Subject: Mobile robot for machine tending

We integrate automation for small-batch factories and want a machine of our own: a six-axis collaborative arm with a two-finger gripper, riding on an automated guided vehicle. It drives between benches and machines, stops, and loads or picks parts. The arm rests while it travels. We want to own the arm's design too, so that our fitters can exchange a failed joint on site from stock.

The arm must carry 10 kg at the flange, gripper included, and reach 1,200 mm from shoulder to wrist, repeating within ±0.2 mm. The flange is ISO 9409-1-50-4-M6, because customers have their own tools. Our gripper handles parts up to 60 mm wide and 2 kg. Benches are 700 to 1,000 mm high.

Aisles and doors allow a base 800 mm wide and 850 mm long. Lifts and raised floors limit the whole to 280 kg. It should travel at 0.8 m/s over 3% ramps and 4 mm thresholds. We may not fix anything to customers' floors, so it works standing on its own wheels. The halls are dry and clean; IP20 will do. ISO 3691-4 and ISO 10218-1 apply.

Our duty averages 700 W, and we need two hours of it from a 25.6 V pack, the voltage of our other vehicles. It must recharge without anyone touching it.

We'll build 50 a year. Works cost should stay under 60,000 euros each, and all patterns, moulds and dies together under 25,000 euros.

We are an ordinary machine builder with machining, sheet metal, welding and assembly. Foundries, moulders, forges, extruders, printing bureaus, spring and gear makers, and circuit board houses are all within reach.

# The design

**What the arm asks of its joints**

The worst static case is the arm stretched out level. The load hangs 700 + 500 + 170 = 1,370 mm from the shoulder, so 98 N × 1.37 m = 134 N m. I estimate 22 kg of links beyond the shoulder, which add about 150 N m. I design the shoulder for 300 N m and the elbow for 110.

Repeatability chooses the reducer. A planetary gear with 3 arcminutes of play moves the flange 1.37 m × 0.00087 = 1.2 mm, three times the 0.4 mm that ±0.2 allows. Strain wave gears have practically no play, and they leave a hole through the middle for wires.

Six different joints would be dear to stock, so I use two motors and three reducer sizes. The 85 mm motor gives 2.9 N m. Through the shoulder's size 40 reducer at 160:1 and 70% efficiency that is 2.9 × 160 × 0.7 = 325 N m, and I rate it at 320. Swivel and elbow use the same motor with size 32; the elbow is rated at 137 N m. The last three joints have a 48 mm motor and size 17 at 100:1, 0.45 × 100 × 0.7 = 31 N m.

The forearm roll is the tightest. With the wrist bent square, the flange lies √(162² + 170²) = 235 mm off the roll axis: 23 N m, plus up to 6 for the wrist. That leaves about 2 N m, so a 10 kg tool whose weight stands more than about 25 mm out from the flange must be derated.

The roll's output bearing also carries everything beyond it, 130 N m at the elbow's peak. On the 45 mm raceway of the other small joints that makes 2 × 130 / 0.045 = 5.8 kN against a static rating of 8 kN. I give it a 66 mm raceway: 3.9 kN against 14.

Each joint is a cartridge of motor, brake, reducer, bearing, torque sensor and encoders, built on the bench and screwed into its casting. Building the parts straight into the castings would save some rings, but then a failed joint means stripping a link on the customer's floor.

**Standing on its own wheels**

Mecanum wheels would let the base move sideways, at the price of two more motors and drivers. Two driven wheels in the middle and a castor in each corner turn on the spot, which suffices. The wheels are 120 mm and turn at 160 rpm: 1.0 m/s.

Fixed wheels between four castors would hang in the air at the foot of a ramp. At 3%, castors 316 mm ahead lift the middle by about 5 mm; a threshold adds at most 4. So each wheel's carrier slides 10 mm up and down on two posts, under two springs of 198 N. With the unit's own weight a tyre carries about 430 N.

That force is a compromise. The braked tyres alone resist the arm's swing: 2 × 430 N × 0.278 m × 0.6 = 143 N m. But what the springs carry is taken off the castors, which resist tilting. I therefore have the controller hold the tool to 1 m/s and stop it at 4 m/s², which I estimate at 105 N m of yaw and 405 of tilt. On a base 704 mm wide, of 249 kg, with the front castors trailed inward, the rear ones would stay loaded up to (2,443 + 98 − 860) N × 0.258 m = 434 N m, and the battery, 40 mm behind the middle, takes 6 of that toward the rear. That is too little over an estimated load. So the castors stand 40 mm further out each way, on a base 784 mm wide. This adds 14 kg, and four steel bars of 1.8 kg, welded to the floor plate as ballast, bring the whole to 270 kg: (2,649 + 98 − 860) N × 0.298 m = 562 N m. Outriggers would give more reserve, but cost money and time at every stop. If power fails in a swing, a brake passes on its torque with the reducer's friction added. At its nominal torque the swivel's passes on 0.6 × 160 / 0.7 = 137 N m, so it should slip just before the tyres do, at 143. At the shoulder, in a downward swing, a brake of 3 N m would pass on up to 3 × 160 / 0.7 = 686 N m, more than the castors hold. I use one of 2.2 N m: it still holds 2.2 × 160 = 352 N m against the arm's 284, and nominally passes on 352 / 0.7 = 503.

The floor is 8 mm steel plate with 4 mm walls welded on, and four 40 mm columns carry a 15 mm top plate. The gap beneath it gives two area scanners their view. Two safety scanners look out at 190 mm, low enough to see a person lying down, and a safety edge runs all round.

**A cabinet at bench height**

The deck is at 825 mm, which puts the shoulder at 1,120 mm, just above the highest bench. A welded cabinet would need a jig, and new holes whenever the electrics change. I use sawn T-slot profiles, 60 mm high at the rails, with flat panels. The beams under the arm must not hang on the deck rails alone: The 503 N m of a power cut, over beams 210 mm apart, are 2,395 N per beam, or about 1,200 N at each end. A strut under the deck rail at each of these ends takes this down to the lower rail.

**Shells for fifty a year**

The tooling budget decides the arm's outside. Dies for six hollow links would spend it several times over, and milling from solid can't reach the insides sensibly. Sand casting in A356 with one core each needs only patterns and core boxes. In the five moving links walls are 5 to 6 mm, with 2 mm left on where drives seat. Each has an opening, which supports the core and later lets in a hand or a screwdriver. Its cover is vacuum-formed from 3 mm ABS over a cheap mould, with grooves for the screws; injection moulds lose for the same reason as dies. Gear cases and motor cases are turned, since all their fits are round.

The gripper is milled. One screw with right- and left-hand threads moves both jaws 34 mm, so they open to 68 mm and hold when power is off. I estimate 105 N at each pad: with friction of 0.6, 2 × 105 × 0.6 = 126 N against a part's 20 N. At 10 mm/s the full stroke takes 3.4 s, the price of a small motor.

**Wires through turning joints**

Motor leads and two data buses run through the joints in tubes of 20 and 12 mm bore. They are loose, fine-stranded cores gripped at both ends of each tube, so that the twist stays inside. They part at plugs in the upper arm and forearm, so a joint can be changed without rewiring. The gripper's cable is 8 mm thick in its sleeve and would crowd the 12 mm tubes; it runs outside in clips, and must be unplugged before an axis uses its whole range.

The 60 Ah battery holds 25.6 × 60 = 1,536 Wh. It slides out to the rear on runners after a cover plate and two thumb screws. An inductive receiver lies flush behind a plastic plate on one side. Contacts would be cheaper, but they wear and stand bare.

**Building and servicing it**

The chassis is welded and coated, then fitted with castors, drivers, hood and battery. The wheel units go in from below, each on its own plate, and drop out the same way. Next come the cabinet frame, the tray with its controls, and the deck. The swivel drive is screwed to the turret from behind on the bench, because the turret is closed above it. Then the arm is built upward, with elbow and forearm joined on the bench; the links' covers and the cabinet's panels go on last.

**Against the brief**

- Payload: open, even for a load centred at the flange. The shoulder needs 284 of its rated 320 N m, but the forearm roll 29 of its 31, with the wrist's share estimated. The wrist must be weighed before release; if it takes more than 8 N m, the roll needs a stronger motor.
- Reach: met, 1,200 mm. Flange: met, four M6 on a 50 mm circle.
- Repeatability: to be tested, on the sprung base.
- Joint exchange on site: to be tested.
- Parts: 68 mm opening, met; grip on 2 kg to be tested.
- Benches: met. With fingers down on a 700 mm bench, the wrist is about 260 mm below the shoulder and still reaches 1,170 mm out.
- Base: met, 784 mm wide and 784 mm long. An aerial of 68 mm would stand 4 mm ahead of the safety edge, and touch a wall or a leg first. So it is a short one of 48 mm, which ends 16 mm behind the edge.
- Mass: about 270 kg with the ballast, or 275 with the larger pack below, against 280. That is too close to call before it is weighed.
- Speed: met, 1.0 m/s.
- Ramps and thresholds: the springs use 9 of their 10 mm. Starting with both front castors against a 4 mm edge takes about 610 N, and the tyres grip 516 N at a friction of 0.6. On a 3% ramp the slope takes another 79 N. So it can't start against such an edge and must meet it rolling: after a stop there the vehicle controller backs off and takes a run. To be tested.
- Standing free: the castors hold 562 N m, or 556 toward the rear, against 405 in a stop and 503 if power fails in a downward swing. That leaves about 10% in the worse case, on estimated loads. Against turning, the tyres hold 143 N m, only 4% over the 137 that the swivel's brake can pass on. These are the weakest points, to be tested before the arm works stretched out. Both sums use the brakes' nominal torques, so their upper limits must be had from the maker. If the tyres slip or a castor lifts, the joint concerned needs a weaker brake.
- Two hours: not shown with a new pack, as 1,536 / 700 = 2.2 h leaves only 9% for the inverter's losses and the charge that must stay in. Missed with one worn to 80%, at 1.8 h. An 80 Ah pack worn as far would give 80 × 25.6 × 0.8 / 700 = 2.3 h, which leaves about 15% for the same; whether that is enough must be measured. It is a third larger and 5 kg heavier, 275 kg in all, and wheel motors, wheel drivers and contactor leave no room for it. Where these go has still to be worked out; the model has the 60 Ah pack.
- Recharging untouched: provided for, to be tested.
- IP20 and both standards: to be tested.
- Works cost and tooling: not costed, so both limits stay open until the parts, patterns and moulds are priced, which must precede the release. Sand castings, formed covers, stock profiles and shared motors serve them.

Next:

1. Draw the bay for the 80 Ah pack, and tilt-test the machine with 10 kg at full reach, also with the power cut in a downward and in a sideways swing. This holds up the release.
2. Program the run at edges and try it on a ramp. The release waits for this too, since thresholds are part of the brief.
3. Weigh the wrist and the whole machine, get the brakes' upper limits from their maker, measure the running time, and price the parts, patterns and moulds. The release waits for these as well.

design.py (build123d, millimetres) builds the pieces and their assembly, and ends with product, the parts list, where each made piece names the folder of its shop programs. Part 1 of 5:

FILE: design.py
"""Mobile cobot: a six-axis collaborative arm with a parallel gripper, on a profile cabinet, on a differential-drive vehicle."""
import functools
import math
from types import SimpleNamespace as Sizes

from build123d import *


# ---------------------------------------------------------------- standard sizes
PITCH = {2: 0.4, 2.5: 0.45, 3: 0.5, 4: 0.7, 5: 0.8, 6: 1.0, 8: 1.25, 10: 1.5, 12: 1.75}
CLEARANCE = {2: 2.4, 2.5: 2.9, 3: 3.4, 4: 4.5, 5: 5.5, 6: 6.6, 8: 9, 10: 11, 12: 13.5}
COUNTERBORE = {2: 4.4, 2.5: 5.2, 3: 6.2, 4: 7.6, 5: 9.2, 6: 11, 8: 14.5}
CAP_HEAD = {2: 3.8, 2.5: 4.5, 3: 5.5, 4: 7, 5: 8.5, 6: 10, 8: 13, 12: 18}  # ISO 4762
KEY = {2: 1.5, 2.5: 2, 3: 2.5, 4: 3, 5: 4, 6: 5, 8: 6, 10: 8, 12: 10}
PRESS = 0.04  # a shaft's excess in a press fit
PIN_FIT = 0.02  # what a dowel's hole is reamed under its size
SLIP = 0.05  # what comes off a pilot
BOND = 0.04  # play for retaining compound
LEAD_IN = 0.5


def screws(m, length, count=0, circle=0, phase=0):
    return Sizes(m=m, length=length, count=count, circle=circle, phase=phase)


def like(sizes, **changes):
    return Sizes(**{**vars(sizes), **changes})


# ---------------------------------------------------------------- arm: axes and pose
SHOULDER_HEIGHT, UPPER_ARM, FOREARM, WRIST_OFFSET, FLANGE = 275, 700, 500, 162, 170
POSE = Sizes(j1=4, j2=4.3, j3=164.7, j4=8, j5=10, j6=-4)

# ---------------------------------------------------------------- joint drives
# z runs along the axis toward the output, from the front of the output bearing. Ball bearings and shaft seals are bore, outside, width; the pilot centres flexspline and sensor in the bearing.
# The swivel's drive. The turret is closed above it, so its sensor is wider than its gear case's body, and the link's screws come from behind.
LARGE = Sizes(
    size=32, large=True, shift=0, bearing_d=116, raceway_d=84, bearing_h=18, sensor_d=141, sensor_h=16, body_d=120, floor_h=14, floor_hole=110, from_behind=True,
    spline_d=110, cup_d=82, case_bore=86, boss_d=60, pilot=(31, 3), stator_d=85, gap_d=56, case_d=100, ball=(30, 42, 7), brake_d=100, disc_d=68, cord=1.5, lead_d=7,
    shaft_bore=25, wave_seat=28, rotor_seat=33, collar_d=37, tube_bore=20, tube_d=23, tube_head=26, ring_d=40, seal=(24, 32, 4), socket=(12, 7, 22),
    z_boss=-30, z_spline=-40, z_nose=-42, z_case=-60, z_skirt=-66, z_lip=-62, z_core=(-75, -101), z_step=-77, z_end=-106, z_shield=-114, z_brake=-126, z_encoder=-133,
    main=screws(5, 65, 12, 100), main_depth=12, bearing=None, hub=screws(8, 35, 10, 48, 18), link=screws(5, 20, 12, 131), pin_angle=15,
    retainer=screws(3, 8, 3, 50), brake=screws(3, 25, 3, 93, 90))
# The shoulder's: the same motor, further back, behind a reducer of size 40.
SHOULDER_SHIFT = -13
SHOULDER_DRIVE = like(
    LARGE, size=40, shift=SHOULDER_SHIFT, bearing_d=136, raceway_d=102, bearing_h=20, sensor_d=110, body_d=143, floor_h=10, floor_hole=80, from_behind=False,
    spline_d=135, cup_d=102, case_bore=106, boss_d=64, z_boss=-34, z_spline=-48, z_step=-94, z_core=tuple(z + SHOULDER_SHIFT for z in LARGE.z_core),
    **{z: getattr(LARGE, z) + SHOULDER_SHIFT for z in ("z_nose", "z_case", "z_skirt", "z_lip", "z_end", "z_shield", "z_brake", "z_encoder")},
    main=screws(6, 80, 12, 120), main_depth=15.5, hub=screws(8, 40, 10, 48, 18), link=screws(6, 20, 12, 96, 15), pin_angle=0)
# The elbow's: a smaller sensor, whose screws a straight driver reaches through the upper arm's cap.
ELBOW_DRIVE = like(LARGE, sensor_d=88, floor_h=10, floor_hole=62, from_behind=False, hub=screws(6, 35, 8, 40, 22.5), link=screws(6, 20, 6, 76, 30), pin_angle=180)
SMALL = Sizes(
    size=17, large=False, shift=0, bearing_d=66, raceway_d=45, bearing_h=10, sensor_d=64, sensor_h=10, body_d=72, floor_h=8, floor_hole=42, from_behind=False,
    spline_d=60, cup_d=44, case_bore=47, boss_d=37, pilot=(20, 2), stator_d=48, gap_d=33, case_d=62, ball=(20, 27, 4), brake_d=62, disc_d=43, cord=1, lead_d=4.5,
    shaft_bore=16, wave_seat=18.4, rotor_seat=22, collar_d=25, tube_bore=12, tube_d=14, tube_head=17, ring_d=28, seal=(15, 21, 3), socket=(8, 4, 14),
    z_boss=-17, z_spline=-21, z_nose=-23, z_case=-33, z_skirt=-38, z_lip=-34.5, z_core=(-44, -56), z_step=-44, z_end=-61, z_shield=-66, z_brake=-75, z_encoder=-81,
    main=screws(3, 35, 12, 54), main_depth=8, bearing=None, hub=screws(5, 20, 6, 28, 30), link=screws(4, 16, 6, 55, 6), pin_angle=216,
    retainer=screws(3, 6, 3, 34), brake=screws(3, 20, 3, 54, 90))
# The forearm roll's: its bearing carries forearm, wrist and load (85 N m at rest, 130 at the elbow's peak), so it is wider, and has screws of its own.
ROLL_DRIVE = like(SMALL, bearing_d=88, raceway_d=66, case_bore=45.5, main=screws(3, 25, 12, 54), bearing=screws(3, 12, 12, 79, 15))
BOARD_D, BOARD_HOLE, BOARD_T, BOARD_SCREWS = 62, 23, 1.6, screws(2.5, 16, 3, 54, 30)
BOARD_PLUGS = {"A in": (18, 120), "A out": (26, 120), "B in": (18, 253), "B out": (26, 243), "encoder": (18, 164), "sensor": (18, 209), "buttons": (26, 178)}  # radius, angle
WAVE_WASHER = 1.5  # as fitted; 3 when free
RETAINER_T, RELIEF, REGISTER, GRIP_NECK = 2, 0.5, 1.5, 8  # the relief frees a turning ring; the register centres the brake on the end shield
GRIP_SQUEEZE = 0.03  # the share by which a cable grip's spigot is wider than its hole
WINDING_ROOM = Sizes(d=70, w=12, deep=1.5)  # a groove in the large end shield, behind the winding head
LINK_PIN = Sizes(d=4, length=12, head=5, hole=4.02)  # it clocks a link on its sensor

# The gear cases' flanges: a coned ring that shows, or a plain flange under the next link. Spring pins clock each in its casting
PIN_D, PIN_LENGTH = 3.5, 16
LARGE_RING = Sizes(drive=ELBOW_DRIVE, front_d=144, flange_d=164, flange_h=16, cone_h=8, pilot_d=140, pilot_h=6, seat=11, screws=screws(4, 12, 12, 153, 15), pin_d=PIN_D, pins=(90, 270))
SHOULDER_RING = like(LARGE_RING, drive=SHOULDER_DRIVE, pilot_d=SHOULDER_DRIVE.body_d, pilot_h=0)
DRIVER_HOLE, DRIVER_HOLES = 9, like(LARGE.link, phase=POSE.j1)  # the swivel's link screws pass its flange; its own come up through the foot
LARGE_PLAIN = Sizes(drive=LARGE, front_d=145, flange_d=145, flange_h=16, cone_h=0, pilot_d=120, pilot_h=0, seat=83, screws=screws(6, 80, 12, 133, POSE.j1 + 15), pins=(POSE.j1 + 8,))
SMALL_RING = Sizes(drive=SMALL, front_d=100, flange_d=118, flange_h=12, cone_h=6, pilot_d=96, pilot_h=4, seat=8.5, screws=screws(3, 10, 12, 108, 15), pin_d=2.8, pins=(90,))
SMALL_PLAIN = Sizes(drive=SMALL, front_d=88, flange_d=88, flange_h=10, cone_h=0, pilot_d=72, pilot_h=0, seat=4, screws=screws(3, 12, 8, 79, 22.5), pins=(90,))
ROLL_PLAIN = Sizes(drive=ROLL_DRIVE, front_d=108, flange_d=108, flange_h=14, cone_h=0, pilot_d=88, pilot_h=7, seat=9, screws=screws(4, 12, 8, 98, 22.5), pins=(90,))
SEAM, SEAM_RING = 1, 0.5  # between two links; a rubber ring narrows it, and doesn't rub
SEAM_RINGS = {"swivel": (149, 143), "large": (143, 137), "roll": (116, 109), "bend": (99, 88), "flange": (95, 90.6)}

# ---------------------------------------------------------------- arm: castings, heat treated to T6 by the foundry
WALL, STOCK, CORE_PRINT = 6, 2, 30
CAST_PLAY = 3  # between a drive and a face that stays as cast
SWIVEL_Z, RING_X, ROLL_Z, BEND_X, TWIST_Z = 155, 92, 103, -66, 121  # fronts of the gear cases of J1, J2 and J3, J4, J5, J6
# Rings of the bulbs, from the gear case to the cap: x, z, tilt, radius. The neck points along +z.
TURRET_RINGS = [(76, 0, 0, 82), (42, 1, 10, 86), (-5, 4, 22, 96), (-40, -20, 43, 86)]
ELBOW_RINGS = [(76, 0, 0, 82), (42, 0, 9, 83), (-9, 4, 22, 95), (-46, -23, 41, 83)]
WRIST_RINGS = [(84, 0, 0, 59), (63, -1, 9, 60), (26, -6, 33, 73), (-5, -39, 60, 80)]
# Necks and tubes: radius, z
TURRET_NECK = [(75, 30), (75, 130)]
ELBOW_NECK = [(62, 30), (61, 126)]
WRIST_NECK = [(60, 5), (56, 40), (50.5, 70), (49, 95), (49, 120)]
FOREARM_TUBE = [(59, 108), (55, 150), (48.5, 227), (43.5, 302), (39.5, 377), (38, 440), (38, 500)]
UPPER_TUBE_X, UPPER_TUBE = 170, [(57, 0), (44.5, UPPER_ARM)]
SHOULDER_DRUM = [(85, 0, 0, 72), (170, -3, 0, 74), (270, -7, 0, 77)]
ELBOW_DRUM = [(85, 700, 0, 72), (150, 705, 0, 68), (270, 722, 0, 62)]
WRIST_DRUM = [(-72, 500, 0, 50), (90, 503, 0, 50)]
BLENDS = Sizes(turret=12, elbow=16, wrist=18, upper_arm=12, forearm=9)
NECK_BANDS, BAND_H = {"turret": 149, "elbow": 121}, 10  # machined round each neck's end
ZERO_MARK = Sizes(w=2, deep=0.5, groove=6, groove_y=-97, groove_h=15)  # the swivel's: a line on the turret's band, a groove in the foot
# Caps: x, z and tilt of the seat (the way it faces, from +x toward +z), radius, height
CAPS = {"turret": (*TURRET_RINGS[-1][:2], 223, 85.5, 35), "elbow": (*ELBOW_RINGS[-1][:2], 221, 82.5, 29), "wrist": (*WRIST_RINGS[-1][:2], 240, 79.5, 92),
        "shoulder": (215, -5, -13, 75, 62), "upper": (209, 713, 19, 64.5, 36), "forearm": (39, 502, 9, 49.5, 27)}
CAP_INSET, CAP_GROOVE, CAP_DRAFT = 9.5, 9, 8
CAP_WALL, CAP_SEAT, SPOT_FACE, CAP_SCREW = 3, 2.5, 7, screws(3, 10)
CAP_FACET = (81, 22)  # the flats between the wrist cap's grooves: from the middle, lean
HATCH_X, HATCH_Z, HATCH_CORNER, HATCH_SCREWS = 28, (195, 292), 4, [(y, z) for y in (-28, 28) for z in (218, 269)]
ACCESS_D, ACCESS_PLUG = 8, 3  # in the elbow's crown, over those of the roll's screws that its cap doesn't uncover
PLUG_BLOCKS = {"upper arm": Sizes(x=UPPER_TUBE_X, z=610, w=30, long=36), "forearm": Sizes(x=0, z=243, w=22, long=28)}  # where the harness parts
FOOT = Sizes(side=208, corner=24, flange_h=13, seat_z=11.5, top_d=190, top_z=84, roof_z=68, tower_d=146, bolts=172, scallop_d=36, box_w=124, box_y=126, box_h=72, window=(64, 32), window_z=40)
FOOT_NOTCHES = [(104, 0, 50, 90, 3), (-104, 0, 50, 90, 3), (0, -111, 54, 20, 15)]  # the sole's reliefs and the datum face: x, y, length, width, height
FOOT_SOCKET_SCREWS = [(x, FOOT.window_z + z) for x in (-39, 39) for z in (-12, 12)]
FOOT_COVER = [(94, 84), (85, 106), (78.5, 132), (75.7, 160)]
FOOT_COVER_SCREWS, FOOT_COVER_CIRCLE, FOOT_COVER_RIM, FOOT_COVER_DRAFT = (14, 90, 166), 172, 92, 3
FOOT_COVER_HOLES = Sizes(d=3, y=5.5, z=148)  # one at each end, by the seam

# ---------------------------------------------------------------- collar and gripper, along J6 from the wrist's centre
COLLAR = Sizes(d=95, z0=112, z1=160, mouth=90, room=70, port_z=140, ports=(-24, 36, 96), port_depth=25, dish_d=26, dish_r=44, screws=screws(3, 10, 6, 79))
TOOL_FLANGE = Sizes(d=88, h=6, boss_d=63, pilot_d=31.5, pin_d=6, screws=screws(6, 12, 4, 50, 45))  # ISO 9409-1-50-4-M6
ADAPTER = Sizes(w=66, y0=-34, y1=66, h=11, screws=[(x, y) for x in (-24, 24) for y in (29.5, 44)])
GRIP = Sizes(half=61, y0=24, y1=70, z0=FLANGE + ADAPTER.h, h=32, channel_y=48, lip=3, plate=5, cover=9, grease_hole=3.5, screw_y=57, rod_y=63, rod_z=7.5, rod_d=6, bush=(8, 5),
             screws=[(29, -11.5), (29, 11.5)], jaw_w=22, jaw_heel=5, sleeve_out=21, jaw_x=42, jaw_y=72, finger_l=92, pad=(22, 5, 1),
             # motor, gears and lead screw
             motor_y=39, lead=1.5, module=0.5, teeth=36, gear_w=5, backlash=0.05, shaft_d=3, flat=1.2, motor_pilot=6, motor_screws=(-6, 6))
GRIP_SOCKET = Sizes(m=8, pitch=1)  # IEC 61076-2-104
GRIP_Z = GRIP.z0 + GRIP.h / 2
CLIP = Sizes(bore=8.2, d=13, length=20, upper_arm=(57, 480, -10), forearm=(48.5, 363, 30))  # from the limb's axis, along it, lean

# ---------------------------------------------------------------- cabinet
HALF, CELL, POST, FRAME_Z, DECK = 315, 30, 60, 321, 825  # profiles of the 30 series, slot 8
RAIL = 2 * (HALF - POST)
STRIP = 2 * (HALF - CELL)
SLOT = [(4, 0), (4, 2), (8.25, 2), (8.25, 4.5), (3.75, 9)]  # half width, depth
STRIP_Y, BEAM_Y = 195, 105
DECK_SCREWS = [(s * y, DECK - 15) for s in (-1, 1) for y in (60, 90, 120, 150, 240)] + [(s * y, DECK - 45) for s in (-1, 1) for y in (90, 120)]
SLEEVE_D, DECK_HOLE, RISER = 40, (0, 195), (-250, 120)  # the cables' ways up to the console, and down to the vehicle
SERVICE_HOLE = 100  # under the foot, to reach the swivel's board from the cabinet
BRACKET = Sizes(leg=30, t=4, hole=19, panel_hole=12, gusset=6)
STRUT = Sizes(y=BEAM_Y, length=DECK - FRAME_Z - 2 * POST, screws=screws(5, 65))  # under each end of the deck's beams
PANEL = Sizes(w=508, z0=378, z1=770, t=2)
FAN = Sizes(side=120, deep=25, bore=114, screws=105, at=(-150, 660), inlet=(130, 470, 180, 12), slot=4)  # in the rear panel
BLOCK = Sizes(side=145, h=25, bolts=[(240, 200), (200, 240)], rail_screws=[(300, 200), (200, 300)])
PLATE = Sizes(side=270, h=20, screws=[(x, y) for x in (-120, -40, 40, 120) for y in (-120, 120)] + [(x, y) for x in (-120, 120) for y in (-60, 60)])
CONSOLE = Sizes(half=254, y0=152, y1=312, h=120, bevel=52, t=1.5, foot=(58, 98), screws=(170, 235), notch=(96, 82), stop_x=120, panel_x=-70, gland=(-60, 180), tie_hole=(0, 163))
DUCT = Sizes(w=160, y=136, h=110)
TRAY_T = 4

# ---------------------------------------------------------------- vehicle
SKIRT, CORNER, SHEET = 382, 85, 2
FLOOR_Z, FLOOR_T, SHELF_Z, SHELF_T, BAND_T, LEDGE_T = 30, 8, 170, 4, 8, 1.5
LEDGE_Z = SHELF_Z + BAND_T + LEDGE_T
SIDE_PLATE = Sizes(half=252, t=4, window=200, sill=37, lintel=157)  # the battery passes its window
# The charging receiver lies right behind the white plate, with no wall before or beside it; its coil, 220 x 80, is 28 from the nearest steel
RECEIVER = Sizes(l=260, w=24, z0=43, z1=153, opening=340, foot=40, screws=(95, 119))
SKIRT_ROWS = (50, 147)
WHITE = Sizes(half=183, notch=(28, 12), screws=[(x, z) for x in (-116, 116) for z in SKIRT_ROWS])
SKIRT_SCREWS = [(235, z) for z in SKIRT_ROWS]
WELL, WELL_CORNER, LEDGE_SEAM = 305, 355, 467  # the shelf's opening; corners are measured along the diagonal
LEDGE_SCREWS = [(r, s) for r in (458, 476) for s in (-36, 36)]
HOOD = Sizes(half=328, corner=392, top=232, mid=204, bracket_screws=(-52, -28, 28, 52), screw_z=216, foot=370, bracket_t=3)
CLINCH_D = 4.2  # the hole of a self-clinching nut M3
TOP = Sizes(half=335, corner=75, z=281, t=15, window=(340, 320))
COLUMN, COLUMN_D = 190, 40
BUMPER = Sizes(out=392, z0=18, z1=36, lead=(-318, 196), lead_hole=12)
CORNER_LAMP = Sizes(w=40, h=102, z=98, screws=(-38, 38), ribs=4, rib_pitch=6, rib_l=64)
LAMP_RIM = 2.5
SIGNAL_LAMP = Sizes(w=90, h=26, x=145, screws=(-28, 28))
HANDLE = Sizes(w=115, h=46, window=(96, 30), screws=[(x, z) for x in (-53, 53) for z in (-12, 12)])
DISPLAY = Sizes(w=78, h=46, y=120, screws=(-28, 28))
STOP_Y, START_Y, AERIAL_Y = 186, -212, -188
INFRARED_X = 130  # on the hood's rear
MAIN_SWITCH = Sizes(x=-180, d=32, deep=42, lug=35, flange=(68, 40, 6), knob=(28, 7, 8))  # the battery's isolator, on the hood's rear, beside the scanner's fan
# The yellow safety scanner, and its twin at the rear, scan 190 above the floor: under the 200 of a lying person (ISO 3691-4).
SCANNER = Sizes(x=316, w=70, front=26, back=40, spine=12, z0=180.5, z1=223, plane=190, window=(48, 14), slot=156, screws=[(-20, -25), (-20, 25)])
AREA_SCANNER = Sizes(r=360, d=50, h=45, screws=(-16, 16))  # in two opposite corners of the gap, outside the columns, so that nothing shades them
WHEEL = Sizes(d=120, w=40, y=278, hub_d=100, hub_l=30, shaft_d=14, key=5, keyway=9.3)
WHEEL_SPRING = Sizes(d=28, wire=3, coils=8, free=90)  # 6.6 N/mm: 198 N each, 132 and 264 at the ends of the travel
# The travel takes the foot of a 3% slope (5 mm) and a step of 5 mm at once.
CARRIER = Sizes(half=76, y0=222, y1=252, z0=32, z1=96, posts=60, post_d=16, bush_d=20, head=(30, 10), pilot_d=36, screws=screws(5, 30, 4, 50, 45), travel=10, spring=60)
# Each wheel unit stands on a plate under the floor, and drops out with it
DRIVE_PLATE = Sizes(half=110, y0=200, y1=318, t=8, top=FLOOR_Z - FLOOR_T, well=(164, 215, 305), motor=(68, 92), screws=[(x, y) for x in (-97, 97) for y in (213, 305)])
CASTOR = Sizes(at=316, d=50, w=20, trail=18, h=70, hole=96, screws=23, bracket=(104, 62, 5), seat_d=80)
# The battery slides out to the rear on two runners, between guides; foam on its two stops holds it endwise
BATTERY = Sizes(x=-40, l=400, w=176, h=115, z=FLOOR_Z + FLOOR_T, socket=(16, 50, 24), socket_z=85)
RUNNER = Sizes(x0=-369, x1=160, y=70, w=16)
BALLAST = Sizes(x=210, y=354, l=70, w=32, h=100)  # one bar on each side, clear of the charging coil
GUIDE = Sizes(xs=(-160, 90), y=104, play=1)
BATTERY_STOP = Sizes(w=80, leg=32, t=3, screws=[(21, -25), (21, 25)], pad=(70, 18, 6), squeeze=2)
EARTH_LUGS = {"floor": (-285, 196, FLOOR_Z), "deck": (-120, BEAM_Y + CELL / 2, DECK - 2 * CELL)}


def unit(x, y, length, width, height, rows=(0,)):
    """A bought box with two ears; rows are the places of its screws along each ear."""
    return Sizes(x=x, y=y, l=length, w=width, h=height, screws=[(s * (length / 2 + 7), r) for s in (-1, 1) for r in rows])


TRAY_UNITS = {"Arm controller": unit(0, -45, 425, 280, 125, (-100, 100)), "Inverter": unit(-68, 167, 260, 124, 90, (-40, -5)), "Supervisory controller": unit(155, 167, 120, 124, 60, (-20,)),
              "Earth bar": unit(60, 256, 80, 22, 10)}
FLOOR_UNITS = {"Left wheel driver": unit(240, 95, 90, 110, 40), "Right wheel driver": unit(240, -95, 90, 110, 40), "Vehicle controller": unit(-271, -150, 88, 110, 50),
               "Fuse box": unit(-245, 133, 90, 60, 50), "Contactor": unit(250, 0, 60, 60, 70)}
DIN_RAIL = Sizes(y=-235, length=300, screws=(-140, 140))
RAIL_UNITS = {"Breaker": (-100, 36, 70), "Converter": (-45, 55, 110), "Safety relay": (20, 45, 110), "Gripper driver": (70, 35, 90), "Circuit protector": (110, 35, 80)}  # x, width, height

# ================================================================ features
UP, DOWN = (Align.CENTER, Align.CENTER, Align.MIN), (Align.CENTER, Align.CENTER, Align.MAX)
FLIP = Rot(180, 0, 0)
QUARTERS = [Rot(0, 0, a) for a in (0, 90, 180, 270)]
HALVES = QUARTERS[::2]


def facing(point, way, across=None):
    """A place whose z points along way."""
    return Plane(point, x_dir=across, z_dir=way).location


def outline(points, plane=Plane.XY):
    """A face through points; a third number rounds that corner."""
    with BuildSketch() as sketch:
        Polygon(*[p[:2] for p in points], align=None)
        for x, y, radius in (p for p in points if len(p) == 3):
            fillet(sketch.vertices().sort_by_distance((x, y, 0))[0], radius)
    face = sketch.face()
    return plane * (face if face.normal_at().Z > 0 else -face)


def section(points):
    """Half the section of a round piece, from (diameter, z); a third number chamfers that corner."""
    plain, out = [Vector(p[0] / 2, 0, p[1]) for p in points], []
    for k, (p, here) in enumerate(zip(points, plain)):
        out += [here + (near - here).normalized() * p[2] for near in (plain[k - 1], plain[(k + 1) % len(plain)])] if len(p) == 3 else [here]
    return Face(Wire.make_polygon(out))


def turned(points, at=Location()):
    return at * Solid.revolve(section(points), 360, Axis.Z)


def tube(outer, inner, z0, z1):
    return [(inner, z0), (outer, z0), (outer, z1), (inner, z1)]


def bolt_circle(pattern, z=0, down=False):
    return [Rot(0, 0, pattern.phase + 360 * k / pattern.count) * Pos(pattern.circle / 2, 0, z) * (FLIP if down else Location()) for k in range(pattern.count)]


def cut(tool, places):
    add([at * tool for at in places], mode=Mode.SUBTRACT)


def holes(places, d, depth):
    cut(turned(tube(d, 0, -depth, 0)), places)


def counterbored(places, m, seat, depth, d=None):
    d = d or COUNTERBORE[m]
    cut(turned([(0, 0), (d, 0), (d, -seat), (CLEARANCE[m], -seat), (CLEARANCE[m], -depth), (0, -depth)]), places)


def countersunk(places, m, depth):
    rim, d = 2.24 * m, CLEARANCE[m]
    cut(turned([(0, 0), (rim, 0), (d, (d - rim) / 2), (d, -depth), (0, -depth)]), places)


def tapped(places, m, depth):
    """Blind threads, with the tap drill's run-out and point under them."""
    core, end = round(m - PITCH[m] + 0.01, 1), depth + 2 * PITCH[m]
    cut(turned([(0, 0), (m, 0), (m, -depth), (core, -depth), (core, -end), (0, -end - 0.3 * core)]), places)


def bent(points, t, radius, plane=Plane.XY):
    """The section of a sheet whose outer face runs through points, with the metal on its left."""
    line = [Vector(*p) for p in points]
    ways = [(b - a).normalized() for a, b in zip(line, line[1:])]
    outer, inner = [], []
    for p, a, b in zip(line, ways[:1] + ways, ways + ways[-1:]):
        q = p + Vector(0, 0, 1).cross(a + b) * (t / (1 + a.dot(b)))
        radii = [(), ()] if a == b else [(radius + t,), (radius,)][::1 if a.cross(b).Z > 0 else -1]
        outer.append((p.X, p.Y, *radii[0]))
        inner.append((q.X, q.Y, *radii[1]))
    return outline(outer + inner[::-1], plane)


def flange(at, length, leg, t):
    """A flange folded down at a radius of t. At: the middle of the outer corner, with y pointing outward."""
    add(at * Pos(-length / 2, 0, 0) * Solid.extrude(bent([(0, -leg), (0, 0), (-2 * t - 1, 0)], t, t, Plane.YZ), (length, 0, 0)))


def hex_socket(key, top, depth):
    with BuildSketch(Plane.XY.offset(top)) as socket:
        RegularPolygon(key / 2, 6, major_radius=False)
    extrude(socket.sketch, -depth, mode=Mode.SUBTRACT)


def make_round(points):
    with BuildPart() as piece:
        revolve(section(points), Axis.Z)
    return piece.part


# ================================================================ standard parts
def shank(m, length):
    return [(0, -length), (0.76 * m, -length), (m, 0.12 * m - length)]


@functools.cache
def make_cap_screw(m, length):  # ISO 4762
    with BuildPart() as screw:
        revolve(section([*shank(m, length), (m, 0), (CAP_HEAD[m], 0), (CAP_HEAD[m], m, 0.08 * m), (0, m)]), Axis.Z)
        hex_socket(KEY[m], m, 0.55 * m)
    return screw.part


@functools.cache
def make_button_screw(m, length):  # ISO 7380
    head, high = 1.9 * m, 0.55 * m
    with BuildPart() as screw:
        revolve(section([*shank(m, length), (m, 0), (head, 0), (head, 0.15 * high), (0.9 * head, 0.4 * high), (0.45 * head, high), (0, high)]), Axis.Z)
        hex_socket(0.62 * m, high, 0.7 * high)
    return screw.part


@functools.cache
def make_countersunk_screw(m, length):  # ISO 10642
    with BuildPart() as screw:
        revolve(section([*shank(m, length), (m, -0.62 * m), (2.24 * m, 0), (0, 0)]), Axis.Z)
        hex_socket(0.6 * m, 0, 0.44 * m)
    return screw.part


def make_nut(d, key, high):
    with BuildPart() as nut:
        with BuildSketch():
            RegularPolygon(key / 2, 6, major_radius=False)
            Circle(d / 2, mode=Mode.SUBTRACT)
        extrude(amount=high)
    return nut.part


def make_dowel(d, length):  # ISO 2338
    return make_round([(0, 0), (d, 0, 0.1 * d), (d, length, 0.1 * d), (0, length)])


def make_diamond_pin(d, length, head):
    """A locating pin whose head bears on two lands only: it clocks a piece that a spigot centres."""
    with BuildPart() as pin:
        add(turned([(0, head), (d, head), (d, length, 0.1 * d), (0, length)]))
        with BuildSketch():
            Circle((d - PIN_FIT) / 2)
            Polygon((0.75 * d, 0), (0, 0.43 * d), (-0.75 * d, 0), (0, -0.43 * d), align=None, mode=Mode.INTERSECT)
        extrude(amount=head)
        chamfer(pin.edges().group_by(Axis.Z)[0], 0.4)
    return pin.part


def make_thumb_screw():  # DIN 464 M6x10
    return make_round([*shank(6, 10), (6, 0), (12, 0), (12, 10), (24, 10, 0.5), (24, 15, 0.5), (0, 15)])


def make_clinch_nut():
    return make_round([(3, -0.9), (CLINCH_D, -0.9), (CLINCH_D, 0), (6.3, 0), (6.3, 1.5), (3, 1.5)])


def make_sleeve(d, length):
    """A rubber liner for the cables' holes; its lip stands on z = 0."""
    return make_round([(d - 5, -length), (d, -length, 1), (d, 0), (d + 6, 0), (d + 6, 2, 0.8), (d - 5, 2, 0.8)])


def make_ball_ring(drive, outer):
    # The balls are one with the inner ring
    bore, d, width = drive.ball
    race, edge = bore + 0.32 * (d - bore) + 0.1 * outer, d if outer else bore
    return make_round([(edge, 0), (race, 0), (race, 0.25 * width), (race + 0.5 * width, 0.5 * width), (race, 0.75 * width), (race, width), (edge, width)])


def make_o_ring(drive):
    with BuildPart() as ring:
        Torus((drive.spline_d - drive.cord) / 2, drive.cord / 2)
    return ring.part


# ================================================================ joint drives
def front_bearing_z(s):
    return s.z_lip - s.ball[2]


def rear_bearing_z(s):
    return s.z_end + (2 if s.large else 1.5) - s.ball[2]


def o_ring_groove(s):
    """Its diameter, and where its flanks lie."""
    return s.spline_d - 1.6 * s.cord, s.z_case - 1.5, s.z_case - 2 - s.cord


def board_z(s):
    return s.z_encoder - 1


def seal_z(s):
    """The floor of the shaft seal's seat in the wave generator."""
    return s.z_nose + 0.5


def main_seat_z(s):
    """Where the heads of the reducer's screws bear: in the output bearing, or in the gear case under it."""
    return -s.main.m - 0.5 - (s.bearing_h + RELIEF if s.bearing else 0)


def case_pins(mount, z):
    return [Rot(0, 0, a) * Pos(mount.screws.circle / 2, 0, z) for a in mount.pins]


def link_pin(s, z):
    """Its x runs round the joint."""
    return Rot(0, 0, s.pin_angle) * Pos(s.link.circle / 2, 0, z) * Rot(0, 0, 90)


def lead_z(s):
    """Where the motor's leads leave its case."""
    return s.z_core[1] + (1 if s.large else -1)


def make_gear_case(mount):
    s, m = mount.drive, mount
    rim = [(m.front_d, 0), (m.flange_d, -m.cone_h)] if m.cone_h else [(m.flange_d, 0, LEAD_IN)]
    pilot = [(m.pilot_d - SLIP, -m.flange_h)]
    if m.pilot_h:
        pilot += [(m.pilot_d - SLIP, -m.flange_h - m.pilot_h, LEAD_IN), (s.body_d - SLIP, -m.flange_h - m.pilot_h)]
    floor = -s.bearing_h - (RELIEF if s.bearing else 0)
    relief = [(s.raceway_d + 3, floor), (s.raceway_d + 3, -s.bearing_h)] if s.bearing else []
    with BuildPart() as case:
        revolve(section([(s.bearing_d + 0.02, 0, LEAD_IN), *rim, (m.flange_d, -m.flange_h), *pilot, (s.body_d - SLIP, s.z_skirt, 1), (s.spline_d + 0.02, s.z_skirt, 1),
                         (s.spline_d + 0.02, s.z_spline), (s.case_bore, s.z_spline), (s.case_bore, floor), *relief, (s.bearing_d + 0.02, -s.bearing_h)]), Axis.Z)
        holes(bolt_circle(s.main, floor), CLEARANCE[s.main.m], floor - s.z_spline)
        if s.bearing:
            holes(bolt_circle(s.main, floor), COUNTERBORE[s.main.m], floor - main_seat_z(s))
            tapped(bolt_circle(s.bearing, -s.bearing_h), s.bearing.m, 7)
        if s.from_behind:
            holes(bolt_circle(m.screws), m.screws.m, m.flange_h)
            holes(bolt_circle(DRIVER_HOLES), DRIVER_HOLE, m.flange_h)
        else:
            counterbored(bolt_circle(m.screws), m.screws.m, m.seat, m.flange_h)
        if m.cone_h:  # pin holes between the screws
            holes(bolt_circle(like(m.screws, phase=0)), m.pin_d, m.flange_h)
        holes(case_pins(m, 0), PIN_D, m.flange_h)
    return case.part


def make_motor_case(s):
    d, (groove, z0, z1), wall = s.spline_d - SLIP + 0.02, o_ring_groove(s), front_bearing_z(s)
    with BuildPart() as case:
        revolve(section([(s.ball[1] - 3, s.z_case), (d, s.z_case, 0.4), (d, z0), (groove, z0), (groove, z1), (d, z1), (d, s.z_step), (s.case_d, s.z_step), (s.case_d, s.z_end),
                         (s.stator_d + BOND, s.z_end, LEAD_IN), (s.stator_d + BOND, s.z_core[0]), (s.stator_d - 2, s.z_core[0]), (s.stator_d - 2, wall),
                         (s.ball[1], wall, LEAD_IN), (s.ball[1], s.z_lip), (s.ball[1] - 3, s.z_lip)]), Axis.Z)
        tapped(bolt_circle(s.main, s.z_case), s.main.m, s.main_depth)
        holes(bolt_circle(s.retainer, s.z_case), s.retainer.m, s.z_case - wall)
        tapped(bolt_circle(s.brake, s.z_end, down=True), s.brake.m, 10 if s.large else 11)
        holes([facing((0, -s.case_d / 2, lead_z(s)), (0, -1, 0))], s.lead_d, 10)
    return case.part


def make_bearing_retainer(s):
    """It clamps the front bearing's outer ring against its lip, and takes the wave generator's thrust to the rear (200 N at most)."""
    back = front_bearing_z(s) - RETAINER_T
    with BuildPart() as retainer:
        revolve(section(tube(s.retainer.circle + 9, s.ball[1] - 3, back, front_bearing_z(s))), Axis.Z)
        countersunk(bolt_circle(s.retainer, back, down=True), s.retainer.m, RETAINER_T)
    return retainer.part


def make_end_shield(s):
    nose, floor, step = s.z_end + 1.5, rear_bearing_z(s) - WAVE_WASHER, s.z_shield + REGISTER
    with BuildPart() as shield:
        revolve(section([(s.ball[1], nose, LEAD_IN), (s.stator_d, nose, LEAD_IN), (s.stator_d, s.z_end), (s.case_d, s.z_end), (s.case_d, step), (s.case_d - 2, step),
                         (s.case_d - 2, s.z_shield, 0.3), (s.ball[1] - 3, s.z_shield), (s.ball[1] - 3, floor), (s.ball[1], floor)]), Axis.Z)
        holes(bolt_circle(s.brake, s.z_end), CLEARANCE[s.brake.m], s.z_end - s.z_shield)
        if s.large:
            room = WINDING_ROOM
            revolve(section(tube(room.d + room.w, room.d - room.w, nose - room.deep, nose)), Axis.Z, mode=Mode.SUBTRACT)
    return shield.part


def rotor_seats(s):
    """The ground seats of wave generator, bearings and brake disc: diameter, front, back."""
    journal = s.ball[0] + 0.01  # k5
    return [(s.wave_seat + PRESS, s.z_nose, s.z_lip - 0.2), (journal, s.z_lip - 0.2, front_bearing_z(s)),
            (journal, rear_bearing_z(s) + s.ball[2], s.z_shield - 1), (s.ball[0] - 1 + PRESS, s.z_shield - 1, s.z_brake - 0.5)]


def make_rotor_shaft(s, stock=0):
    (wave, nose, step), (journal, _, front), (_, rear, neck), (brake, _, end) = [(d + stock, a, b) for d, a, b in rotor_seats(s)]
    rotor, ring, tail, collar = s.rotor_seat - BOND, s.wave_seat - BOND, s.z_brake - 3, s.z_core[0] + 2
    with BuildPart() as shaft:
        revolve(section([(s.shaft_bore, nose), (wave, nose, 0.4), (wave, step), (journal, step, 0.3), (journal, front), (rotor, front), (rotor, collar),
                         (s.collar_d, collar), (s.collar_d, s.z_core[0]), (rotor, s.z_core[0]), (rotor, rear, 0.3), (journal, rear), (journal, neck, 0.2),
                         (brake, neck), (brake, end), (ring, end), (ring, tail, 0.3), (s.shaft_bore, tail)]), Axis.Z)
    return shaft.part


def make_wire_tube(s):
    """Its end passes the shaft seal's lip, which a long cone then opens onto its land."""
    head, top, d, land = s.tube_head - BOND, s.sensor_h, s.tube_d - BOND, s.seal[0] - BOND
    with BuildPart() as pipe:
        revolve(section([(s.tube_bore, top, 0.8), (s.tube_head + 2, top), (s.tube_head + 2, top - 1.5), (head, top - 1.5), (head, s.z_boss, 0.5), (land, s.z_boss),
                         (land, s.z_nose - 1), (d, s.z_nose - 4), (d, s.z_encoder, 0.3), (s.tube_bore, s.z_encoder, 0.3)]), Axis.Z)
    return pipe.part


def make_shaft_seal(s):
    """Pressed into the wave generator; it keeps the reducer's grease from brake and encoders."""
    (d, outer, wide), z = s.seal, seal_z(s)
    return make_round([(d + 1, z), (outer, z, 0.3), (outer, z + wide), (outer - 2, z + wide), (outer - 2, z + 1), (d + 2, z + 1), (d + 1, z + wide - 0.5), (d - 0.5, z + wide - 1.2)])


def make_cable_grip(hole, bore, length):
    """A split rubber bush; a cable tie draws its neck onto the harness, which then twists only inside the wire tube. Its lip stands on z = 0."""
    neck, lip, spigot = bore + 3, hole + 3, round(hole * (1 + GRIP_SQUEEZE), 1)
    return make_round([(bore, -length), (spigot, -length, 0.4), (spigot, 0), (lip, 0), (lip, 1.5), (neck, 1.5), (neck, 3.5), (neck + 2, 3.5), (neck + 2, 6.5), (neck, 6.5), (neck, GRIP_NECK), (bore, GRIP_NECK, 0.8)])


def motor_socket_end(s):
    return lead_z(s) + s.lead_d / 2 + 2 - s.socket[2]


def make_motor_socket(s):
    """With its plug; it lies along the motor case, and passes the casting's bore."""
    (wide, high, long), r = s.socket, s.case_d / 2
    with BuildPart() as socket:
        with Locations((0, -r - high / 2, motor_socket_end(s))):
            Box(wide, high, long, align=UP)
        add(turned(tube(s.lead_d - BOND, 0, -5, 1), facing((0, -r, lead_z(s)), (0, -1, 0))))
    return socket.part


def make_output_bearing_outer(s):
    with BuildPart() as ring:
        revolve(section([(s.raceway_d + 0.4, 0), (s.bearing_d, 0, 0.6), (s.bearing_d, -s.bearing_h, 0.6), (s.raceway_d + 0.4, -s.bearing_h), (s.raceway_d + 0.4, -s.bearing_h / 2 - 2),
                         (s.raceway_d + 4.4, -s.bearing_h / 2), (s.raceway_d + 0.4, 2 - s.bearing_h / 2)]), Axis.Z)
        bolts = s.bearing or s.main
        counterbored(bolt_circle(bolts), bolts.m, bolts.m + 0.5, s.bearing_h)
    return ring.part


def make_output_bearing_inner(s):
    # The rollers are one with this ring
    with BuildPart() as ring:
        revolve(section([(s.tube_head + 0.08, 0), (s.raceway_d + 0.3, 0), (s.raceway_d + 0.3, 2 - s.bearing_h / 2), (s.raceway_d + 4.3, -s.bearing_h / 2),
                         (s.raceway_d + 0.3, -s.bearing_h / 2 - 2), (s.raceway_d + 0.3, -s.bearing_h), (s.tube_head + 0.08, -s.bearing_h)]), Axis.Z)
        holes([Location(), Pos(0, 0, -s.bearing_h) * FLIP], s.pilot[0] + 0.01, s.pilot[1] + 0.3)  # H6 on h5
        holes(bolt_circle(s.hub), CLEARANCE[s.hub.m], s.bearing_h)
    return ring.part


def make_circular_spline(s):
    with BuildPart() as ring:
        revolve(section([(s.cup_d + 0.2, s.z_spline), (s.spline_d, s.z_spline, 0.6), (s.spline_d, s.z_case, 0.6), (s.cup_d + 0.2, s.z_case)]), Axis.Z)
        holes(bolt_circle(s.main, s.z_spline), CLEARANCE[s.main.m], s.z_spline - s.z_case)
    return ring.part


def make_flexspline(s):
    # Round, and without teeth
    top, skin, (pilot, high) = -s.bearing_h, 0.8, s.pilot
    with BuildPart() as cup:
        revolve(section([(s.tube_head + 0.08, top + high, 0.3), (pilot, top + high, 0.3), (pilot, top), (s.boss_d, top), (s.boss_d, top - 1),
                         (s.cup_d, top - 1, 1), (s.cup_d, s.z_case + 0.5), (s.cup_d - 2 * skin, s.z_case + 0.5),
                         (s.cup_d - 2 * skin, top - 1 - skin, 0.5), (s.boss_d, top - 1 - skin), (s.boss_d, s.z_boss), (s.tube_head + 0.08, s.z_boss)]), Axis.Z)
        holes(bolt_circle(s.hub, top), s.hub.m, top - s.z_boss)
    return cup.part


def make_wave_generator(s):
    """Its hub holds the shaft seal in front, and bears on the front bearing's inner ring behind."""
    front, back, web, d = s.z_spline - 2, s.z_case + 1, s.z_nose - 2, s.cup_d - 1.8
    seat, mouth, boss = s.seal[1], seal_z(s) + s.seal[2], s.ball[0] + 2
    return make_round([(s.wave_seat, seal_z(s)), (seat, seal_z(s)), (seat, mouth, 0.4), (seat + 5, mouth), (seat + 5, web), (0.75 * d, web), (0.75 * d, front), (d, front, 0.5), (d, back, 0.5),
                       (boss, back), (boss, s.z_lip), (s.wave_seat, s.z_lip, 0.3)])


def make_stator(s):
    """The laminated core, with a winding head at each end."""
    (z0, z1), bore, head = s.z_core, s.gap_d + 1, 3 if s.large else 2.5
    return make_round([(bore, z0), (bore + 2, z0), (bore + 2, z0 + head, 1), (s.stator_d - 4, z0 + head, 1), (s.stator_d - 4, z0), (s.stator_d, z0), (s.stator_d, z1),
                       (s.stator_d - 4, z1), (s.stator_d - 4, z1 - head, 1), (bore + 2, z1 - head, 1), (bore + 2, z1), (bore, z1)])


def make_rotor(s):
    return make_round(tube(s.gap_d, s.rotor_seat, *s.z_core))


def make_bearing_spring(s):
    # The room that the wave washer fills
    return make_round(tube(s.ball[1] - 0.4, s.ball[1] - 4, rear_bearing_z(s) - WAVE_WASHER, rear_bearing_z(s)))


def make_brake(s):
    bore, z, lip, rim = s.rotor_seat + 4, s.z_shield, s.case_d - 2 + 0.02, s.z_shield + REGISTER - 0.3
    with BuildPart() as brake:
        revolve(section([(bore, z), (lip, z), (lip, rim), (s.brake_d, rim), (s.brake_d, s.z_brake, 0.5), (bore, s.z_brake),
                         (bore, z - 3.8), (s.disc_d + 1, z - 3.8), (s.disc_d + 1, z - 1.4), (bore, z - 1.4)]), Axis.Z)
        holes([Pos(0, 0, s.z_brake) * FLIP], s.ring_d + 6, 1.2)  # the encoder's pilot
        counterbored(bolt_circle(s.brake, s.z_brake, down=True), s.brake.m, 3.5, z - s.z_brake)
        holes(bolt_circle(BOARD_SCREWS, s.z_brake, down=True), BOARD_SCREWS.m, 8.1)
    return brake.part


def make_brake_disc(s):
    # The disc slides on its hub's splines; the two are one
    hub, z = s.rotor_seat + 3, s.z_shield
    return make_round([(s.ball[0] - 1, z - 1), (hub, z - 1), (hub, z - 1.6), (s.disc_d, z - 1.6), (s.disc_d, z - 3.6), (hub, z - 3.6), (hub, s.z_brake + 1), (s.ball[0] - 1, s.z_brake + 1)])


def make_encoder_head(s):
    """Its pilot sits in the brake; the output ring runs in it, and steadies the wire tube's end."""
    room, race, pilot = s.ring_d + 1, s.ring_d + 0.04, s.ring_d + 6 - 0.02
    with BuildPart() as head:
        revolve(section([(race, s.z_encoder), (BOARD_D, s.z_encoder), (BOARD_D, s.z_brake), (pilot, s.z_brake), (pilot, s.z_brake + 1, 0.3), (room, s.z_brake + 1),
                         (room, s.z_brake - 4), (race, s.z_brake - 4)]), Axis.Z)
        with Locations(*bolt_circle(BOARD_SCREWS, s.z_encoder)):
            Cylinder(3, s.z_encoder - board_z(s), align=DOWN)
        holes(bolt_circle(BOARD_SCREWS, s.z_brake), CLEARANCE[BOARD_SCREWS.m], s.z_brake - board_z(s))
    return head.part


def make_motor_encoder_ring(s):
    return make_round(tube(s.ring_d, s.wave_seat, s.z_brake - 3, s.z_brake - 0.5))


def make_output_encoder_ring(s):
    return make_round(tube(s.ring_d, s.tube_d, s.z_encoder + 0.3, s.z_brake - 3.7))


def make_joint_board():
    with BuildPart() as board:
        revolve(section(tube(BOARD_D, BOARD_HOLE, 0, BOARD_T)), Axis.Z)
        holes([FLIP * at for at in bolt_circle(BOARD_SCREWS, -BOARD_T, down=True)], 2.7, BOARD_T)
    return board.part


def make_torque_sensor(s):
    """A hub and a rim, with the gauged spokes between them."""
    hub, rim, top = s.hub.circle + COUNTERBORE[s.hub.m] + 3, s.link.circle - 2.5 * s.link.m, s.sensor_h
    with BuildPart() as sensor:
        revolve(section([(s.tube_head, -s.pilot[1]), (s.pilot[0], -s.pilot[1], 0.3), (s.pilot[0], 0), (hub, 0), (hub, 1), (s.sensor_d, 1), (s.sensor_d, top, 0.6),
                         (s.tube_head + 2.2, top), (s.tube_head + 2.2, top - 1.5), (s.tube_head, top - 1.5)]), Axis.Z)
        with BuildSketch() as windows:
            Circle(rim / 2)
            Circle(hub / 2 + 0.5, mode=Mode.SUBTRACT)
            with PolarLocations(0, 2, angular_range=180):
                Rectangle(s.sensor_d, s.sensor_d / 7, mode=Mode.SUBTRACT)
        extrude(amount=top, mode=Mode.SUBTRACT)
        counterbored(bolt_circle(s.hub, top), s.hub.m, s.hub.m + 0.5, top, CAP_HEAD[s.hub.m] + 0.5)
        if s.from_behind:
            counterbored(bolt_circle(s.link, 1, down=True), s.link.m, s.link.m + 0.5, top, DRIVER_HOLE)
        else:
            holes(bolt_circle(s.link, top), s.link.m, top)
        holes([link_pin(s, top)], LINK_PIN.d - PIN_FIT, LINK_PIN.length - LINK_PIN.head)
    return sensor.part


def make_seam_ring(name):
    return make_round(tube(*SEAM_RINGS[name], 0, SEAM_RING))


def make_shear_pin():  # ISO 8752
    d, long = PIN_D, PIN_LENGTH
    return make_round([(d - 1.4, -long / 2), (d, -long / 2, 0.3), (d, long / 2, 0.3), (d - 1.4, long / 2)])


# ================================================================ arm castings
def slant(x, z, tilt):
    """A plane that faces tilt degrees from +x toward +z."""
    a = math.radians(tilt)
    return Plane((x, 0, z), x_dir=(math.sin(a), 0, -math.cos(a)), z_dir=(math.cos(a), 0, math.sin(a)))


def through_rings(rings, less=0):
    return Solid.make_loft([Wire.make_circle(r - less, slant(x, z, tilt)) for x, z, tilt, r in rings])


def waisted(points, less=0):
    """A round body along z whose outline flows through (radius, z)."""
    line = [Vector(r - less, 0, z) for r, z in points]
    skin = Edge.make_spline(line) if len(line) > 2 else Edge.make_line(*line)
    ends = Wire.make_polygon([line[-1], (0, 0, line[-1].Z), (0, 0, line[0].Z), line[0]], close=False)
    return Solid.revolve(Face(Wire([skin, *ends.edges()])), 360, Axis.Z)


def blended(a, b, radius):
    both = a.fuse(b)
    on = lambda solid, edge: min(face.distance_to(edge @ 0.37) for face in solid.faces()) < 0.001
    return both.fillet(radius, [edge for edge in both.edges() if on(a, edge) and on(b, edge)])


def bulb(rings, less=0):
    """The rings' body, run on past both its faces."""
    (x0, _, _, r0), (x, z, tilt, r) = rings[0], rings[-1]
    beyond = slant(x, z, tilt).offset(-6).origin
    return through_rings([(x0 + 34, 0, 0, r0), *rings, (beyond.X, beyond.Z, tilt, r - 1)], less)


def behind(solid, plane):
    return solid.split(plane, Keep.BOTTOM)


def drive_seat(at, mount):
    """Where a casting takes a joint drive."""
    face, depth = -mount.flange_h, 14 if mount.drive.large else 12
    return Sizes(at=at, mount=mount, drive=None, face=Plane(at).offset(face), inside=Plane(at).offset(face - depth), depth=depth,
                 cut=[(0, face), (mount.pilot_d + 1, face), (mount.pilot_d, face - LEAD_IN), (mount.pilot_d, face - depth - 1), (0, face - depth - 1)],
                 core=tube(mount.pilot_d - 2 * STOCK, 0, face - depth - 3, face + CORE_PRINT))


def link_seat(at, drive, face, mouth=None):
    """Where a casting is screwed to the torque sensor of a joint drive. With no mouth the pilot begins at the face; where screws' heads bear on the floor, its back is faced."""
    s, top = drive, drive.sensor_h
    back, pilot = top + s.floor_h, s.sensor_d + SLIP
    way_in = [(mouth, face), (mouth, top - 4), (pilot, top - 4, LEAD_IN)] if mouth else [(pilot + 2 * LEAD_IN, face), (pilot, face + LEAD_IN)]
    faced = [(s.floor_hole, back + 4)] if s.from_behind else [(s.floor_hole, back), (s.sensor_d + 2, back), (s.sensor_d + 2, back + 4)]
    step = [(mouth - 2 * STOCK, top - 4 - STOCK), (pilot - 2 * STOCK, top - 4 - STOCK)] if mouth else []
    return Sizes(at=at, mount=None, drive=s, face=Plane(at * Pos(0, 0, face) * FLIP), inside=Plane(at * Pos(0, 0, back + STOCK) * FLIP), z=face, mouth=mouth,
                 cut=[(0, face), *way_in, (pilot, top), (s.floor_hole, top), *faced, (0, back + 4)],
                 core=[(0, face - CORE_PRINT), ((mouth or pilot) - 2 * STOCK, face - CORE_PRINT), *step, (pilot - 2 * STOCK, top - STOCK),
                       (s.floor_hole - 2 * STOCK, top - STOCK), (s.floor_hole - 2 * STOCK, back + 6), (0, back + 6)])


def cap_seat(name):
    return slant(*CAPS[name][:3])


def cap_screws(name):
    return bolt_circle(screws(3, 0, 4, 2 * (CAPS[name][3] - CAP_INSET), 0 if name == "wrist" else 45))


def along_x(x, z=0):
    return facing((x, 0, z), (1, 0, 0), (0, 0, -1))


def along_z(z, way=1):
    return facing((0, 0, z), (0, 0, way), (1, 0, 0))


def cored(room, seats, caps, lugs=(), free=()):
    """The sand core: the room, less the lugs for the caps' screws, with a print through each opening. Free: where no lug may stand."""
    with BuildPart() as core:
        add(room)
        for name in caps:
            seat, radius = cap_seat(name), CAPS[name][3]
            split(bisect_by=seat.offset(4), keep=Keep.BOTTOM)
            add(turned(tube(2 * (radius - WALL - 5), 0, 3, CORE_PRINT), seat.location))
            with BuildSketch(seat.offset(-15)):
                with Locations(*cap_screws(name)), Locations((14, 0)):
                    SlotOverall(40, 12)
            extrude(amount=15 + CORE_PRINT, mode=Mode.SUBTRACT)
        for seat in seats:
            add(turned(seat.core, seat.at))
        if lugs:
            add(lugs, mode=Mode.SUBTRACT)
        if free:
            add(free)
    return core.part


def bulb_casting(name, rings, neck, ring_seat, neck_seat, free=()):
    room = behind(bulb(rings, WALL), ring_seat.inside).fuse(behind(waisted(neck, WALL), neck_seat.inside))
    seats = [ring_seat, neck_seat]
    return Sizes(skin=blended(bulb(rings), waisted(neck), getattr(BLENDS, name)), core=cored(behind(room, neck_seat.inside), seats, [name], free=free), seats=seats, caps=[name])

@functools.cache
def turret_casting():
    s, ring = SHOULDER_DRIVE, drive_seat(along_x(RING_X), SHOULDER_RING)
    motor_room = turned(tube(s.spline_d + 2 * CAST_PLAY, 0, s.z_step - CAST_PLAY, s.z_case), ring.at)
    return bulb_casting("turret", TURRET_RINGS, TURRET_NECK, ring, link_seat(along_z(SHOULDER_HEIGHT - SWIVEL_Z, -1), LARGE, SEAM), [motor_room])


@functools.cache
def elbow_casting():
    return bulb_casting("elbow", ELBOW_RINGS, ELBOW_NECK, drive_seat(along_x(RING_X), LARGE_RING), link_seat(along_z(ROLL_Z, -1), ROLL_DRIVE, SEAM - ROLL_PLAIN.flange_h, ROLL_PLAIN.flange_d + 2))


@functools.cache
def wrist_casting():
    return bulb_casting("wrist", WRIST_RINGS, WRIST_NECK, drive_seat(along_x(WRIST_OFFSET + BEND_X), SMALL_RING), drive_seat(along_z(TWIST_Z), SMALL_PLAIN))


@functools.cache
def upper_arm_casting():
    seats = [link_seat(along_x(RING_X, z), s, SEAM, 128) for z, s in ((0, SHOULDER_DRIVE), (UPPER_ARM, ELBOW_DRIVE))]
    limb = lambda less: Pos(UPPER_TUBE_X, 0, 0) * waisted(UPPER_TUBE, less)
    skin = blended(blended(through_rings(SHOULDER_DRUM), limb(0), BLENDS.upper_arm), through_rings(ELBOW_DRUM), BLENDS.upper_arm)
    room = limb(WALL - 1).fuse(*[behind(through_rings(drum, WALL), seats[0].inside) for drum in (SHOULDER_DRUM, ELBOW_DRUM)])
    return Sizes(skin=skin, core=cored(behind(room, seats[0].inside), seats, ["shoulder", "upper"]), seats=seats, caps=["shoulder", "upper"])


@functools.cache
def forearm_casting():
    seats = [drive_seat(along_z(ROLL_Z, -1), ROLL_PLAIN), link_seat(along_x(BEND_X, FOREARM), SMALL, SEAM, 88)]
    room = behind(waisted(FOREARM_TUBE, WALL - 1), seats[0].inside).fuse(behind(through_rings(WRIST_DRUM, WALL - 1), seats[1].inside))
    lugs = [Pos(HATCH_X + 4, y * 1.5, z) * Solid.make_box(40, 40, 16, Plane((-20, -20, -8))) for y, z in HATCH_SCREWS]
    return Sizes(skin=blended(waisted(FOREARM_TUBE), through_rings(WRIST_DRUM), BLENDS.forearm), core=cored(room, seats, ["forearm"], lugs), seats=seats, caps=["forearm"])


def mount_depth(mount):
    """How deep the threads for a gear case's screws go."""
    return mount.screws.length - (mount.flange_h - mount.seat) + 2


def machined(casting):
    """Faces, bores and holes of a casting."""
    add(casting.skin)
    for face in [seat.face for seat in casting.seats] + [cap_seat(name) for name in casting.caps]:
        split(bisect_by=face, keep=Keep.BOTTOM)
    add(casting.core, mode=Mode.SUBTRACT)
    for seat in casting.seats:
        add(turned(seat.cut, seat.at), mode=Mode.SUBTRACT)
        if seat.mount:
            tapped([seat.at * at for at in bolt_circle(seat.mount.screws, -seat.mount.flange_h)], seat.mount.screws.m, mount_depth(seat.mount))
            holes([seat.at * at for at in case_pins(seat.mount, -seat.mount.flange_h)], PIN_D, PIN_LENGTH / 2 + 1)
            continue
        s = seat.drive
        places = [seat.at * at for at in bolt_circle(s.link, s.sensor_h, down=True)]
        if s.from_behind:
            tapped(places, s.link.m, 12)
        else:
            holes(places, CLEARANCE[s.link.m], s.floor_h)
        holes([seat.at * link_pin(s, s.sensor_h) * FLIP], LINK_PIN.hole, s.floor_h + STOCK)
    for name in casting.caps:
        tapped([cap_seat(name).location * at for at in cap_screws(name)], CAP_SCREW.m, 8.5)


def neck_band(name, seat):
    add(turned(tube(NECK_BANDS[name] + 10, NECK_BANDS[name], -BAND_H, 0), seat.face.location), mode=Mode.SUBTRACT)


def zero_mark():
    """The middle of its floor; z points outward, and x along it."""
    z = SHOULDER_HEIGHT - SWIVEL_Z - SEAM - BAND_H / 2
    return facing((0, NECK_BANDS["turret"] / 2 - ZERO_MARK.deep, z), (0, 1, 0), (0, 0, 1))


def make_turret():
    with BuildPart() as turret:
        machined(turret_casting())
        neck_band("turret", turret_casting().seats[1])
        with BuildSketch(Plane(zero_mark())):
            SlotOverall(BAND_H - 2, ZERO_MARK.w)
        extrude(amount=1, mode=Mode.SUBTRACT)
    return turret.part


def make_upper_arm():
    with BuildPart() as arm:
        machined(upper_arm_casting())
    return arm.part


@functools.cache
def access_holes():
    """The mouths of the driver's holes in the elbow's crown, each at the lowest point of its rim; z points outward."""
    casting, places = elbow_casting(), []
    for screw in bolt_circle(ROLL_DRIVE.link):
        x, y, _ = (casting.seats[1].at * screw).position
        if x > 0:
            bore = casting.skin.intersect(Solid.make_cylinder(ACCESS_D / 2, 60, Plane((x, y, -120))))
            places.append(Pos(x, y) * along_z(math.ceil(bore.faces().sort_by(Axis.Z)[0].bounding_box().max.Z), -1))
    return places


def make_elbow():
    with BuildPart() as elbow:
        machined(elbow_casting())
        neck_band("elbow", elbow_casting().seats[1])
        holes([at * Pos(0, 0, 10) for at in access_holes()], ACCESS_D, 22)
    return elbow.part


def make_access_plug():
    return make_round([(0, 0), (ACCESS_D + 0.2, 0), (ACCESS_D + 0.2, -ACCESS_PLUG, 0.5), (0, -ACCESS_PLUG)])
